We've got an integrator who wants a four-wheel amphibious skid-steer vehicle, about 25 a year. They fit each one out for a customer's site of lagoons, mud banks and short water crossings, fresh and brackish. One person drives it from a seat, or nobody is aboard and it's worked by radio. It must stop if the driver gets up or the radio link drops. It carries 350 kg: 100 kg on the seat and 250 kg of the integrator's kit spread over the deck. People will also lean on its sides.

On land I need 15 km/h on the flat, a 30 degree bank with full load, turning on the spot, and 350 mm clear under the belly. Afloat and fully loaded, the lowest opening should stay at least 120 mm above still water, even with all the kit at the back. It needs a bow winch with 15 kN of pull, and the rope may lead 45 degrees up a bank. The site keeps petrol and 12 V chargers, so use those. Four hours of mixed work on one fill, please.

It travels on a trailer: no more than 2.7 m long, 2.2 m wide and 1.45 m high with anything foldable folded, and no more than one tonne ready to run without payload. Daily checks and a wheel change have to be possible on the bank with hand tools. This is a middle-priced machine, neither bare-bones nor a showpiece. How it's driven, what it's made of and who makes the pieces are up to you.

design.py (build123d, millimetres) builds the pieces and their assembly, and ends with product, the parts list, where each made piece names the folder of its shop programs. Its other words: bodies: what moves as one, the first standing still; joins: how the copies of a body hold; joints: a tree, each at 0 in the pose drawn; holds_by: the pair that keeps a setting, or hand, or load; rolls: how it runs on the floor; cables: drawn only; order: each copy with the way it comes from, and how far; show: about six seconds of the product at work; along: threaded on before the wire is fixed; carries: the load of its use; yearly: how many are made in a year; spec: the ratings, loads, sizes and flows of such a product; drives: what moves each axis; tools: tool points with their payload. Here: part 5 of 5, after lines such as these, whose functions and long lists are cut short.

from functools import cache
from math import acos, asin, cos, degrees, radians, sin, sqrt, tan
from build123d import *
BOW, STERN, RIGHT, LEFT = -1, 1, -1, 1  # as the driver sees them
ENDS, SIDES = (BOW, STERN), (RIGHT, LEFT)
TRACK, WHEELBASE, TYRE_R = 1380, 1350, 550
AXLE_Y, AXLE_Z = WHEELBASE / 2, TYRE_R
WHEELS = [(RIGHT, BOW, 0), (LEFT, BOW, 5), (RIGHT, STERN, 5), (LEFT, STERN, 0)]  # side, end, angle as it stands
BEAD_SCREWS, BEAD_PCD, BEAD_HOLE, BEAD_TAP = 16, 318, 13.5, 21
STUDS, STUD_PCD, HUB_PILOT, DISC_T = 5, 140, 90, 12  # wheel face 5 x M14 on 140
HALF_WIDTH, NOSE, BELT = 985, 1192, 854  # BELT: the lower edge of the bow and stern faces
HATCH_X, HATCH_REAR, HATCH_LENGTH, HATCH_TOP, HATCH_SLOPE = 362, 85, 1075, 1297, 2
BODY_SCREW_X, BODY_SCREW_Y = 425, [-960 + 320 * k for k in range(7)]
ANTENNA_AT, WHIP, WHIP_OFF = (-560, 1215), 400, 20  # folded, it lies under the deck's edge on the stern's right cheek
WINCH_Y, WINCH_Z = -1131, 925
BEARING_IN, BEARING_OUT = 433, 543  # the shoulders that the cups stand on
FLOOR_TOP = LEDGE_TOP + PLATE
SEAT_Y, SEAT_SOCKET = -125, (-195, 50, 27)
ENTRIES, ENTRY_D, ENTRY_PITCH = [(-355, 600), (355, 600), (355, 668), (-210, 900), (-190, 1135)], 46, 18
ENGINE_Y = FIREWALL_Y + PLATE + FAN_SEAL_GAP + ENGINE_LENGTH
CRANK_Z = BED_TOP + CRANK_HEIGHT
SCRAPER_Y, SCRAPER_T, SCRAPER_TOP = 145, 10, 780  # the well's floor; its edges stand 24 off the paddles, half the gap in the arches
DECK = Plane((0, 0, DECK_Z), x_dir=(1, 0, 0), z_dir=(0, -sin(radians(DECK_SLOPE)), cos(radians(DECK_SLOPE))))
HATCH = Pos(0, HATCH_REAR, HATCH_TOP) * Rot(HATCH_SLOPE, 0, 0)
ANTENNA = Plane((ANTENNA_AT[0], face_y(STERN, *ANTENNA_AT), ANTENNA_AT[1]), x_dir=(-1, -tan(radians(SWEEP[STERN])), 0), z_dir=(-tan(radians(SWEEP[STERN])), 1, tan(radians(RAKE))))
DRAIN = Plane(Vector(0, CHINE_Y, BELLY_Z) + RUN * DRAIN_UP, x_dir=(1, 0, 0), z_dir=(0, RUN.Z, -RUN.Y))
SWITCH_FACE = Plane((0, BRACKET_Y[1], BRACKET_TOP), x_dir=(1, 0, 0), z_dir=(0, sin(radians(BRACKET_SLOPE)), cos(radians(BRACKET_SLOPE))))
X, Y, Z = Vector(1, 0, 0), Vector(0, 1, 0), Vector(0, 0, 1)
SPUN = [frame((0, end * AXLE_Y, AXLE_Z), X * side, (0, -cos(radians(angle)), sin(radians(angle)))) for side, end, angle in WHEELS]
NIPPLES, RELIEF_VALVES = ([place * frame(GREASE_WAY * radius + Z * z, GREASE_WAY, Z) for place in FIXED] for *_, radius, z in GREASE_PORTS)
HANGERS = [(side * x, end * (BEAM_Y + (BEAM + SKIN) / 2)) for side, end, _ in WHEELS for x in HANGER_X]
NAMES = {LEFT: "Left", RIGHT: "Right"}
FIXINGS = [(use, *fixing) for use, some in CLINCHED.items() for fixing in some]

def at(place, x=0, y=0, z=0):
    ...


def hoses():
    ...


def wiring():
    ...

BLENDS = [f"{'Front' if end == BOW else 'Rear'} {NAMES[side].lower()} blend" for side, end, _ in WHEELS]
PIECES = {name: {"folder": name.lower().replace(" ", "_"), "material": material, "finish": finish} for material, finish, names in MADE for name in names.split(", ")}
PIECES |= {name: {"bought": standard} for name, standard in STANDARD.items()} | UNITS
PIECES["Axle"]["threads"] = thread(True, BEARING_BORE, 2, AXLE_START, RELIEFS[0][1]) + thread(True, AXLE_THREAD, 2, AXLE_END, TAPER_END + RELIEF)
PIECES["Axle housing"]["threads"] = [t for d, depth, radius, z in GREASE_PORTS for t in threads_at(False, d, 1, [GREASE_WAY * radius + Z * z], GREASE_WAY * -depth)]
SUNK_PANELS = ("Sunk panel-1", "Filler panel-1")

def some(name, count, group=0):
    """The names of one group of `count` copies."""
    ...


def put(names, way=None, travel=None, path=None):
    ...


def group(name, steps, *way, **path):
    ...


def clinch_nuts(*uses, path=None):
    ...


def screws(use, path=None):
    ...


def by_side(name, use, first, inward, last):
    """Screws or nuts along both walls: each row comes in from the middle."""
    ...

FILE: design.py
def tub_order():
    """MIG welded on a jig."""
    steps = [put("Tub bottom-1"), put([*some("Port boss", 2), "Port boss-10"], DRAIN.z_dir, 20), put(some("Tow eye", 2), Y, 150), put(some("Rail", 2), Z, 500), put(some("Cross member", 2), Z, 500), put(some("Axle frame", 4), Z, 500)]
    steps += group("firewall", [put("Firewall-1"), *clinch_nuts("dividers", "panel")], Z, 500)
    for k, side in enumerate(SIDES):
        parts = [put(f"{NAMES[side]} tub side-1"), put([f"Motor plate-{k + 1}", f"Motor plate-{k + 3}", f"Switch bracket-{k + 1}"], X * -side, 50), put(f"Ledge-{k + 1}", X * -side, 50), put(some("Lifting lug", 2, k), X * side, 80)]
        guard = [put("Guard floor-1", X, 100), put(["Front guard arch-1", "Rear guard arch-1"], X, 520), put("Guard wall-1", Z, 450), *clinch_nuts("fuel", path=[X * -200])]
        steps += group(NAMES[side] + " wall", parts + (guard if side == LEFT else clinch_nuts("weight", path=[X * 200])) + clinch_nuts(NAMES[side], path=[X * -side * 200]), X * side, 200)
    steps += [put("Bearer-1", path=[Z * 100, Y * 230, Z * 550]), *group("rear bearer", [put("Bearer-2"), *clinch_nuts("blocks", path=[Z * -50])], Z, 600)]
    steps += group("bow", [put("Bow panel-1"), put("Winch backing-1", -Z, 50), put("Bow sill-1", Y, 50), put(some("Recess cheek", 2), -Y, 150)], Z, 400)
    steps += [put(some("Winch brace", 2), path=[Y * 250, Z * 700]), *group("stern", [put("Stern panel-1"), put(some("Recess cheek", 2, 1), Y, 150), *clinch_nuts("cover", path=[Y * -80])], Z, 400)]
    plugs = [put([*some("Drain plug", 2), "Oil drain-1"], DRAIN.z_dir, 60)] + [put(f"Rail plug-{k + 1}", path=[Y * end * 10.5, Z * 90, Y * end * 30, X * -side * 150, Z * 900]) for k, (side, end, _) in enumerate(WHEELS)]
    return steps + by_side("Clinch nut", "floor", Z * -8, 150, Z * 600) + plugs

def axle_order(k, side):
    out, one = X * side, lambda name: f"{name}-{k + 1}"
    bearing = lambda j: [f"Bearing cup-{2 * k + j}", f"Bearing cone-{2 * k + j}"]
    steps = [put(one("Axle housing")), put(bearing(1), -out, 60), put(bearing(2), out, 50), put(one("Shaft seal"), out, 20), put(one("Axle"), out, 200), put(one("Lock nut"), -out, 40),
             put(one("Hub key"), Plane(SPUN[k]).x_dir, 20), *group(f"hub {k + 1}", [put(one("Hub")), put(some("Wheel stud", STUDS, k), -out, 50)], out, 100),
             put(one("Hub washer"), out, 35), put(one("Hub nut"), out, 30), put(one("Cover stud"), out, 30), put(one("Housing O-ring"), -out, 20),
             put([one("Grease nipple"), one("Grease relief valve")], Plane(NIPPLES[k]).z_dir, 20)]
    return [*group(f"axle {k + 1}", steps, out, 50), put(some("Housing screw", 4, k), path=[out * -190, Z * 800]),
            put([one("Wheel motor"), one("Motor shaft")], path=[out * -210, Z * 800]), put(some("Motor screw", 4, k), path=[out * -280, Z * 800])]


def wheel_order(k, side):
    """A wheel goes on and comes off under the finished body, with the skirt off."""
    out, one = X * side, lambda name: f"{name}-{k + 1}"
    steps = [put(one("Wheel disc")), put(one("Barrel"), out, 40), put(one("Inner barrel"), -out, 40), put(f"Lock flange-{2 * k + 1}", out, 40), put(f"Lock flange-{2 * k + 2}", -out, 40), put(one("Tyre"), out, 460)]
    for j, way in enumerate((out, -out)):
        steps += [put(f"Tyre valve-{2 * k + j + 1}", way, 45), put(f"Beadlock ring-{2 * k + j + 1}", way, 30), put(some("Beadlock screw", BEAD_SCREWS, 2 * k + j), way, 45)]
    return [*group(f"wheel {k + 1}", steps, out, 550), put(some("Wheel washer", STUDS, k), out, 350), put(some("Wheel nut", STUDS, k), out, 350), put(one("Wheel cover"), out, 120)]


def machinery_order():
    tank = [put("Tank hood-1"), put(["Port boss-3", "Port boss-4", "Port boss-5"], Z, 20), put("Tank trough-1", -Z, 200), put(["Suction pipe-1", "Return filter-1", "Filler breather-1"], Z, 190)]
    tank += [put(name, X * side, 30) for k, side in enumerate(SIDES) for name in (f"Port boss-{k + 8}", f"Drain tee-{k + 1}")]
    tray = [put("Tray-1"), *clinch_nuts("battery", "tank"), *group("oil tank", tank, Z, 50), screws("tank"), put("Battery-1", Z, 250), put("Battery fuse-1", Z, 30),
            *group("strap", [put("Battery strap-1"), *[put(pad, -Z, 260) for pad in some("Strap pad", 3)]], Z, 300), screws("battery")]
    sockets = some("Box socket", 9)
    box = [put("Control box-1"), put(sockets[:4] + some("Power socket", 2), Z, 15), put(sockets[4:] + ["Pump socket-1"], -Z, 15), put("Controller board-1", -Y, 40), put(some("Board screw", 4), -Y, 40),
           put("Lid seal-1", -Y, 10), put("Box lid-1", -Y, 10), put(some("Lid screw", 6), -Y, 15)]
    cab = [put("Seat floor-1"), *clinch_nuts("stick", "seat"), put("Joystick-1", Z, 50), screws("stick"), put("Seat-1", Z, 260), screws("seat")]
    power = [put("Engine bed-1"), put(["Engine-1", "Crankshaft-1"], Z, 50), *[put(some("Engine bolt", 2, k), path=[Z * 42, X * side * 250]) for k, side in enumerate(SIDES)],
             put(some("Engine nut", 4), -Z, 20), put("Coupling-1", Y, 420), put("Set screw-1", X, 30), put("Bell housing-1", Y, 420),
             put(some("Bell screw", 4), Y, 420), put(["Tandem pump-1", "Pump shaft-1"], Y, 320), put(some("Pump bolt", 2), Y, 32), put("Silencer-1", Z, 100), put(some("Exhaust screw", 4), Z, 25),
             put("Heat shield-1", Z, 50), put(some("Shield screw", 2), Z, 15)]
    hawse = [put("Winch mount-1"), put("Winch gusset-1", -X, 20), put("Winch gusset-2", X, 20), put("Fairlead-1", -Y, 20), put(some("Fairlead screw", 2), -Y, 40), put(some("Fairlead nut", 2), Y, 20)]
    forward, aft = [Y * -200, Z * 700], [Y * 40, Z * 800]
    return [put(some("Engine mount", 4), Z, 600), *[put(some("Mount nut", 2, k), path=[Z * -50, Y * end * 100, Z * 700]) for k, end in enumerate(ENDS)],
            put(some("Rivet nut", 6), Z, 20), put([*some("Cable entry", len(ENTRIES)), *some("Drain grommet", 2), "Suction grommet-1", "Return grommet-1"], path=[Y * -30, Z * 700]),
            *group("tray", tray, Z, 800), put(some("Tray screw", 6), Z, 20), put(some("Flow divider", 2), path=aft), screws("dividers", aft),
            put(some("Hose elbow", 4), path=[Y * 14, Z * 800]), put(some("Hose elbow", 4, 1), path=[Y * -36, Z * 800]),
            put(some("Hose end", 4), path=[Y * -14, Z * 800]), put(some("Hose end", 4, 1), path=[Y * 36, Z * 200, Y * 130, Z * 600]),
            put(["Brake valve-1", "Engine oil filter-1"], Z, 600), screws("blocks"),
            put(some("Winch gland", 2), path=[Y * 120, Z * 500]), put(["Lamp gland-1", "Antenna gland-1"], -X, 15), put(["Lamp gland-2", "Fuel gland-1", "Valve gland-1"], path=[X * 90, Z * 300]), put(some("Edge clip", 2), path=[Z * 15, X * 100, Z * 600]),
            put(["Stop button-2", "Bilge outlet-1"], Y, 150), put(["Panel nut-3", "Panel nut-4"], path=[Y * -80, Z * 400]),
            put("Bilge blower-1", path=[Y * -80, Z * 200]), put(some("Blower screw", 2), Y, 150),
            *group("winch mount", hawse, Z, 400), put(["Winch-1", "Winch drum-1", "Winch clutch knob-1", *some("Winch tie bar", 2)], Z, 400), put(some("Winch bolt", 4), path=[Z * -37, Y * 200, Z * 500]),
            *group("footboard", [put("Footboard-1"), *clinch_nuts("lid")], path=[Z * 120, Y * 490, Z * 500]), put("Battery lid-1", Z, 600), screws("lid"),
            put("Key switch-1", path=[SWITCH_FACE.z_dir * -40, X * 130, Z * 400]), put(["Panel nut-1", "Stop button-1"], SWITCH_FACE.z_dir, 50), put("Panel nut-2", path=[SWITCH_FACE.z_dir * -50, Z * -80, Y * 200, Z * 400]),
            *group("controls", box, path=[Y * -10, Z * 500]), put(["Fuse box-1", "Battery isolator-1", "Winch contactor-1", "Safety relay-1", "Radio receiver-1"], path=[Y * -10, Z * 500]), screws("panel", [Y * -110, Z * 500]),
            put("Fan seal-1", path=aft), *group("power unit", power, path=[Y * 15, Z * 600]), put(some("Mount screw", 2), path=[Z * 25, Y * -130, Z * 600]), put(some("Mount screw", 2, 1), Z, 600),
            put("Oil cooler-1", path=[Y * 8, Z * 400]), put(some("Cooler screw", 4), path=forward), put("Air cleaner-1", -Y, 200), put("Air cleaner nut-1", path=[Y * 50, Z * 200]),
            *group("cab", cab, Z, 600), *by_side("Screw", "floor", Z * 20, 130, Z * 600),
            put(some("Wall clip", 3) + some("Wall clip", 3, 2), path=[X * 20, Z * 400]), put(some("Wall clip", 3, 1), path=[X * -20, Z * 400]),
            *[step for k, side in enumerate(SIDES) for step in (put(f"Side gasket-{k + 1}", X * side, 550), put(f"Side cover-{k + 1}", X * side, 550), screws(NAMES[side], [X * side * 550]))],
            put("Tail pipe-1", Y, 500), put("Bilge pump-1", path=[Z * 115, Y * 100, Z * 420, Y * 300]), put("Cover gasket-1", Y, 200), put("Service cover-1", Y, 200), screws("cover")]


def body_order():
    """Welded upside down, dressed and painted; then the lamps go in."""
    down = -DECK.z_dir
    steps = [put("Right deck half-1"), put("Left deck half-1", X, 100), put(some("Girder", 2), down, 500), put([*some("Deck beam", 3), *some("Outrigger", 4)], down, 500), put(some("Skirt stay", 2), -Z, 500)]
    steps += group("hatch rim", [put("Side rim-1"), put(some("End rim", 2), X, 100), put("Side rim-2", X, 100)], Plane(HATCH).z_dir, 100) + [put(some("Rim strip", 2), Z, 80)]
    steps += [put(some("Brow gusset", 2), Z, 100), put("Brow plate-1", -DECK.y_dir, 100), put(some("Wing hanger", len(HANGERS)), down, 500)]
    steps += [put("Bow face-1", -Y, 400), put("Stern face-1", Y, 400), put("Brow-1", Z, 100), put(some("Wing", 4), -Z, 400), put(some("Skirt tab", 6), -Z, 100)]
    for side in SIDES:
        pod = [put(f"{NAMES[side]} lamp bezel-1"), put(f"{NAMES[side]} lamp tray-1", -Y, 150), put(f"{NAMES[side]} lamp hood-1", Z, 100)]
        steps += group(NAMES[side] + " lamp pod", pod, -Y, 200)
    steps += [put([name + "-1" for name in BLENDS]) | {"in_place": "poured"}]
    steps += by_side("Clinch nut", "edge", down * -8, 60, Z * -500) + by_side("Clinch nut", "tabs", Z * 8, -100, Z * -100) + [put(some("Rivet nut", 20)[6:], down, 500), put(some("Body spacer", 14), down, 500)]
    steps += [put([f"{lamp}-{k}", f"{part}-{k}"], -Y, 80) for lamp, part in (("Headlamp", "Headlamp lens"), ("Marker lamp", "Marker ring")) for k in (1, 2)]
    steps += [put(f"{nut}-{k + 1}", path=[Y * 60, Z * -drop, X * -side * way, Z * -500]) for nut, drop, way in (("Headlamp nut", 6, 350), ("Marker nut", 20, 550)) for k, side in enumerate(SIDES)]
    steps += [put(["Antenna mount-1", "Antenna-1"], ANTENNA.z_dir, 40), put("Panel nut-5", path=[ANTENNA.z_dir * -30, Z * -40, X * 200, Z * -500]), put(some("Cross gasket", 3), down, 500)]
    fixings = []
    for name in ("Body washer", "Body screw"):  # three a row come in over the petrol tank
        right, left = (some(name, len(BODY_SCREW_Y), k) for k in (0, 1))
        fixings += [put(right, path=[down * 480, X * -700]), put(left[:2] + left[5:], path=[down * 480, X * 700]), put(left[2:5], path=[down * 32, Y * 20, X * 700])]
    return [put(some("Body gasket", 2), Z, 20), *group("upper body", steps, Z, 600), *fixings]


def fuel_order():
    """Welded, tested at 0.3 bar and painted."""
    steps = [put("Fuel tank back-1"), put("Fuel tank-1", X, 50), put("Fuel tank top-1", X, 450), put(["Port boss-6", "Port boss-7", "Fuel filler-1"], Z, 60), put(["Fuel valve-1", "Tank vent-1"], Z, 220)]
    return [*group("petrol tank", steps, path=[X * 60, Z * 500]), screws("fuel", [X * 700])]


def weight_order():
    """It comes up from below, under the foot of the skirt's stay, before the wheels go on."""
    steps = [put("Counterweight plate-1"), put("Counterweight-1", -X, 50)]
    return [*group("counterweight", steps, path=[X * -10, Z * -260, X * -700]), screws("weight", [X * -700])]


def skirt_order():
    steps = []
    for k, (side, sunk) in enumerate(zip(SIDES, SUNK_PANELS)):
        parts = [put(f"Skirt-{k + 1}"), put(f"Sunk frame-{k + 1}", X * -side, 50), put(sunk, X * -side, 50), put(some("Skirt cleat", 7, k), X * -side, 50)]
        steps += group(NAMES[side] + " skirt", parts, X * side, 100)
    return steps + [screws("edge", [DECK.z_dir * -1000]), screws("tabs", [Z * -700])]


def joins():
    welds = [("Tub bottom-1", n) for n in ["Firewall-1", *some("Port boss", 2), "Port boss-10", *some("Tow eye", 2), *some("Rail", 2), *some("Cross member", 2), *some("Winch brace", 2)]]
    welds += [(a, b) for a in some("Rail", 2) for b in ["Firewall-1", *some("Cross member", 2)]] + [(a, b) for a in some("Side rim", 2) for b in some("End rim", 2)]
    welds += [("Winch backing-1", n) for n in ["Bow panel-1", *some("Winch brace", 2)]] + [("Left deck half-1", "Right deck half-1"), ("Bow panel-1", "Bow sill-1")]
    welds += [("Brow-1", n) for n in ["Bow face-1", "End rim-1", "Brow plate-1", *some("Brow gusset", 2)]]
    welds += [(name, n) for k, name in enumerate(("Bow panel-1", "Stern panel-1")) for n in ["Tub bottom-1", *some("Recess cheek", 2, k)]]
    welds += [("Tank hood-1", n) for n in ("Tank trough-1", "Port boss-3", "Port boss-4", "Port boss-5", "Port boss-8", "Port boss-9")] + [("Winch mount-1", n) for n in some("Winch gusset", 2)]
    guard = ["Guard floor-1", "Front guard arch-1", "Rear guard arch-1"]
    welds += [(host, n) for host in ("Left tub side-1", "Guard wall-1") for n in guard] + [(guard[0], n) for n in guard[1:]] + [("Counterweight plate-1", "Counterweight-1")]
    welds += [("Fuel tank top-1", n) for n in ("Fuel tank-1", "Fuel tank back-1", "Fuel filler-1", "Port boss-6", "Port boss-7")] + [("Fuel tank-1", "Fuel tank back-1")]
    for k, (side, sunk) in enumerate(zip(SIDES, SUNK_PANELS)):
        one, own, cleats = lambda name: f"{name}-{k + 1}", lambda name: f"{NAMES[side]} {name}-1", some("Skirt cleat", 7, k)
        welds += [(own("tub side"), n) for n in ["Tub bottom-1", "Bow panel-1", "Stern panel-1", "Firewall-1", one("Ledge"), one("Switch bracket"), *some("Bearer", 2), *some("Lifting lug", 2, k)]]
        welds += [(own("deck half"), n) for n in ["Stern face-1", "Brow-1", *some("Deck beam", 3), "End rim-2", *map(one, ("Girder", "Side rim", "Rim strip", "Skirt stay"))]]
        welds += [(one("Girder"), n) for n in [one("Skirt stay"), one("Brow gusset"), "Brow plate-1", *some("Deck beam", 3)]] + [("Brow plate-1", one("Brow gusset"))]
        welds += [(n, host) for n in some("Outrigger", 2, k) for host in (own("deck half"), one("Girder"))]
        welds += [(own(wall), n) for wall in ("lamp hood", "lamp tray") for n in (own("lamp bezel"), "Bow face-1")]
        welds += [(one("Skirt"), n) for n in [one("Sunk frame"), *cleats[2:6]]] + [(sunk, n) for n in [one("Sunk frame"), *cleats[:2], cleats[6]]]
        welds += zip(some("Skirt tab", 3, k), (one("Wing"), f"Wing-{k + 3}", one("Skirt stay")))
    pressed = [(host, f"Clinch nut-{k + 1}") for k, (_, host, *_) in enumerate(FIXINGS)] + [(f"Rail-{k % 2 + 1}", f"Rail plug-{k + 1}") for k in range(4)]
    for k, (side, end, _) in enumerate(WHEELS):
        one = lambda name: f"{name}-{k + 1}"
        welds += [(one("Motor plate"), f"{NAMES[side]} tub side-1"), (one("Wing"), "Bow face-1" if end == BOW else "Stern face-1")]
        welds += [(n, host) for n in some("Wing hanger", 2, k) for host in (one("Wing"), some("Outrigger", 2, k % 2)[k // 2])]
        welds += [(g, n) for g in some("Axle frame", 2, k // 2) for n in (one("Motor plate"), f"Rail-{k % 2 + 1}")]
        welds += [(tube, n) for tube, flange in zip((one("Barrel"), one("Inner barrel")), some("Lock flange", 2, k)) for n in (one("Wheel disc"), flange)]
        pressed += [(one("Axle housing"), n) for n in [*some("Bearing cup", 2, k), one("Shaft seal")]] + [(one("Axle"), n) for n in [*some("Bearing cone", 2, k), one("Hub key")]]
    snapped = [(n, "Firewall-1") for n in [*some("Cable entry", len(ENTRIES)), *some("Drain grommet", 2), "Suction grommet-1", "Return grommet-1"]]
    glued = [("Bilge pump-1", "Tub bottom-1"), ("Fan seal-1", "Firewall-1"), *zip(some("Cross gasket", 3), ("Brow plate-1", "Deck beam-1", "Deck beam-3"))] + [(pad, "Battery strap-1") for pad in some("Strap pad", 3)]
    glued += [(n, f"{NAMES[side]} tub side-1") for k, side in enumerate(SIDES) for n in [*some("Wall clip", 3, k), f"Body gasket-{k + 1}"]] + [(n, "Right tub side-1") for n in some("Wall clip", 3, 2)]
    glued += [(n, f"Girder-{k + 1}") for k in (0, 1) for n in some("Body spacer", len(BODY_SCREW_Y), k)] + [(name + "-1", f"Wing-{k + 1}") for k, name in enumerate(BLENDS)]
    clamped = [("Battery fuse-1", "Battery-1"), ("Tail pipe-1", "Silencer-1"), *zip(some("Edge clip", 2), some("Axle frame", 2))]
    riveted = list(zip(["Rail-1"] * 3 + ["Rail-2"] * 3 + ["Girder-1"] * 7 + ["Girder-2"] * 7, some("Rivet nut", 20)))
    kinds = {"weld": welds, "press": pressed, "snap": snapped, "glue": glued, "clamp": clamped, "crimp": riveted}
    return [[*pair, kind] for kind, pairs in kinds.items() for pair in pairs]


WHEEL_NAMES = [f"{'front' if end == BOW else 'rear'} {NAMES[side].lower()} wheel" for side, end, _ in WHEELS]
WHEEL_PARTS = {"Motor shaft": 1, "Axle": 1, "Bearing cone": 2, "Lock nut": 1, "Hub key": 1, "Hub": 1, "Hub washer": 1, "Hub nut": 1, "Wheel stud": STUDS, "Cover stud": 1, "Barrel": 1, "Inner barrel": 1, "Wheel disc": 1, "Lock flange": 2,
               "Tyre valve": 2, "Tyre": 1, "Beadlock ring": 2, "Beadlock screw": 2 * BEAD_SCREWS, "Wheel washer": STUDS, "Wheel nut": STUDS, "Wheel cover": 1}

product = {
    "name": "Four-wheel amphibious skid-steer vehicle",
    "yearly": 25,
    "pieces": PIECES,
    "bodies": {"hull": ["Tub bottom-1"], **{name: [n for part, count in WHEEL_PARTS.items() for n in some(part, count, k)] for k, name in enumerate(WHEEL_NAMES)},
               "drum": ["Winch drum-1"], "whip": ["Antenna-1"], "crank": ["Crankshaft-1", "Coupling-1", "Set screw-1", "Pump shaft-1"]},
    "joins": joins(),
    "joints": [
        *[{"name": name, "type": "hinge", "on": "hull", "moves": name, "at": [side * BEARING_OUT, end * AXLE_Y, AXLE_Z], "axis": [1, 0, 0]} for name, (side, end, _) in zip(WHEEL_NAMES, WHEELS)],
        {"name": "winch", "type": "hinge", "on": "hull", "moves": "drum", "at": [0, WINCH_Y, WINCH_Z], "axis": [1, 0, 0]},  # its rope ends after 50 turns
        {"name": "engine", "type": "hinge", "on": "hull", "moves": "crank", "at": [0, ENGINE_Y, CRANK_Z], "axis": [0, 1, 0]},
        {"name": "antenna", "type": "hinge", "on": "hull", "moves": "whip", "at": list(at(ANTENNA.location, z=WHIP_OFF)), "axis": list(ANTENNA.z_dir), "range": [0, 90], "holds_by": ["Antenna mount-1", "Antenna-1"]},
    ],
    # 500 cm3 at 85% gives 1220 N m at 180 bar and 1690 at the relief valves' 250; 37 l/min a motor gives 74 rpm, 15 km/h
    "drives": [
        *[{"joint": name, "by": [f"Wheel motor-{k + 1}", f"Motor shaft-{k + 1}"], "rated": 1220, "peak": 1690, "speed": 444, "brake": True} for k, name in enumerate(WHEEL_NAMES)],
        {"joint": "winch", "by": ["Winch-1", "Winch drum-1"], "rated": 200, "peak": 400, "speed": 150, "brake": True},
        {"joint": "engine", "by": ["Engine-1", "Crankshaft-1"], "rated": 62, "peak": 68, "speed": 20400},
    ],
    "rolls": {"along": [0, -1, 0], "wheels": [[name, f"Tyre-{k + 1}"] for k, name in enumerate(WHEEL_NAMES)]},
    "tools": [{"on": "Seat floor-1", "at": [0, SEAT_Y, FLOOR_TOP], "payload_kg": 350}],
    # Supply: battery 12 V 65 Ah; minus to the engine block and to the contactor's minus stud (50 mm2); four fuses on the plus pole:
    #   250 A, 50 mm2, through the isolator to starter, 150 A, and winch contactor, 250 A; the contactor's two leads to the winch motor, its coils on board plug J3
    #   60 A, 16 mm2, through the isolator's second circuit to the fuse box: lamps 2 A, cooler fan 17 A and bilge blower 4 A on its relays (coils on J2);
    #     safety relay and key, 1 A; controller, 10 A, on J1
    #   70 A, 16 mm2, straight to the alternator, 50 A, which so never loses the battery; 5 A straight to the automatic bilge pump, whose minus runs back to the pole
    # Board: 5 V 0.3 A from a switching regulator for the processor, the four wheel sensors (J7, J10, J11, J12), charge pressure (J9) and oil temperature (J8); CAN to receiver and joystick (J5);
    #   switched 12 V for four pump solenoids, 1.5 A, two at a time (J8), the brake release valve, 1.5 A (J9), the winch contactor's coils (J3), and ignition and petrol valve (J4, with throttle, starter and engine speed).
    #   It runs the blower for four minutes before it allows the starter, and slows the vehicle when the oil passes 80 C
    # Stations: the key's third pole feeds 12 V to the joystick at seat, to the receiver at radio, and never to both; the board reads both lines (J5) and obeys only the live station.
    #   The stick counts only while its trigger is held
    # Stop circuit: two channels run through both buttons to the key's other two poles. At seat these lead them through the seat switch, which opens when the driver rises;
    #   at radio, through the receiver's safety contacts, which open on a radio stop or when the radio is lost; at off they are open. No contact is bridged.
    #   They hold the safety relay, whose monitored contacts feed the switched 12 V (J6); the processor only reads it back, and starts again only from neutral.
    #   Without it the pumps centre, the brakes close, the winch's contactor opens, the engine stops and the petrol is shut off
    # Oil: tank, charge pump, two closed loops (pump, divider, two motors, and back); flushing and case oil, 15 l/min, from the pump's top through cooler and filter to the tank;
    #   each motor's case straight to the tank, under 1 bar, so that its seal is unloaded and its brake sees the whole charge pressure;
    #   charge pressure through the brake valve to the four brakes, and from the valve back to the pump's case. Hoses are listed as cables, without bores
    # Towing with the engine dead: take off the service cover, open both bypass screws, and release the brakes with the valve's hand pump
    # Service: dipstick, oil filter and bilge pump through the stern's opening; engine oil by the drain in the stern slope; plugs and valve covers through the hand holes behind the rear wheels
    # Air: in at the hatch; through the firewall by the engine's fan, 0.35 m3/s, and the cooler's, 0.2 m3/s; out through the service cover's 0.06 m2 of slots
    "cables": hoses() + wiring(),
    "order": [*tub_order(), *[s for k, (side, *_) in enumerate(WHEELS) for s in axle_order(k, side)], *machinery_order(),
              *fuel_order(), *body_order(), *weight_order(), *[s for k, (side, *_) in enumerate(WHEELS) for s in wheel_order(k, side)], *skirt_order()],
    "show": [
        {"light": True, "move": {"antenna": 90, "engine": 720}, "seconds": 0.8},
        {"move": {"roll": 2200, "engine": 3600}, "seconds": 2},
        {"move": {"winch": 220, "engine": 5760}, "seconds": 1.5},
        {"move": {"roll": 0, "winch": 0, "engine": 8640}, "seconds": 2},
    ],
    "carries": [{"on": ["Seat-1"], "newtons": 1000}, {"on": ["Left deck half-1", "Right deck half-1"], "newtons": 2450}],
    "spec": {
        "size": [2 * HALF_WIDTH, WHEELBASE + 2 * TYRE_R, HATCH_TOP],
        "grams": 858000,
        "volts": 12,
        "loads": [
            {"on": "Winch-1", "newtons": 15000, "way": [0, -1, 0]},
            {"on": "Fairlead-1", "newtons": 11500, "way": [0, 0.38, 0.92]},  # the rope at 15 kN, led 45 degrees up
            {"on": "Guard floor-1", "newtons": 3100, "way": [0, 0, 1], "at": [TRACK / 2, -SCRAPER_Y, SCRAPER_TOP - SCRAPER_T]},  # a stone that stalls a wheel
        ],
    },
}
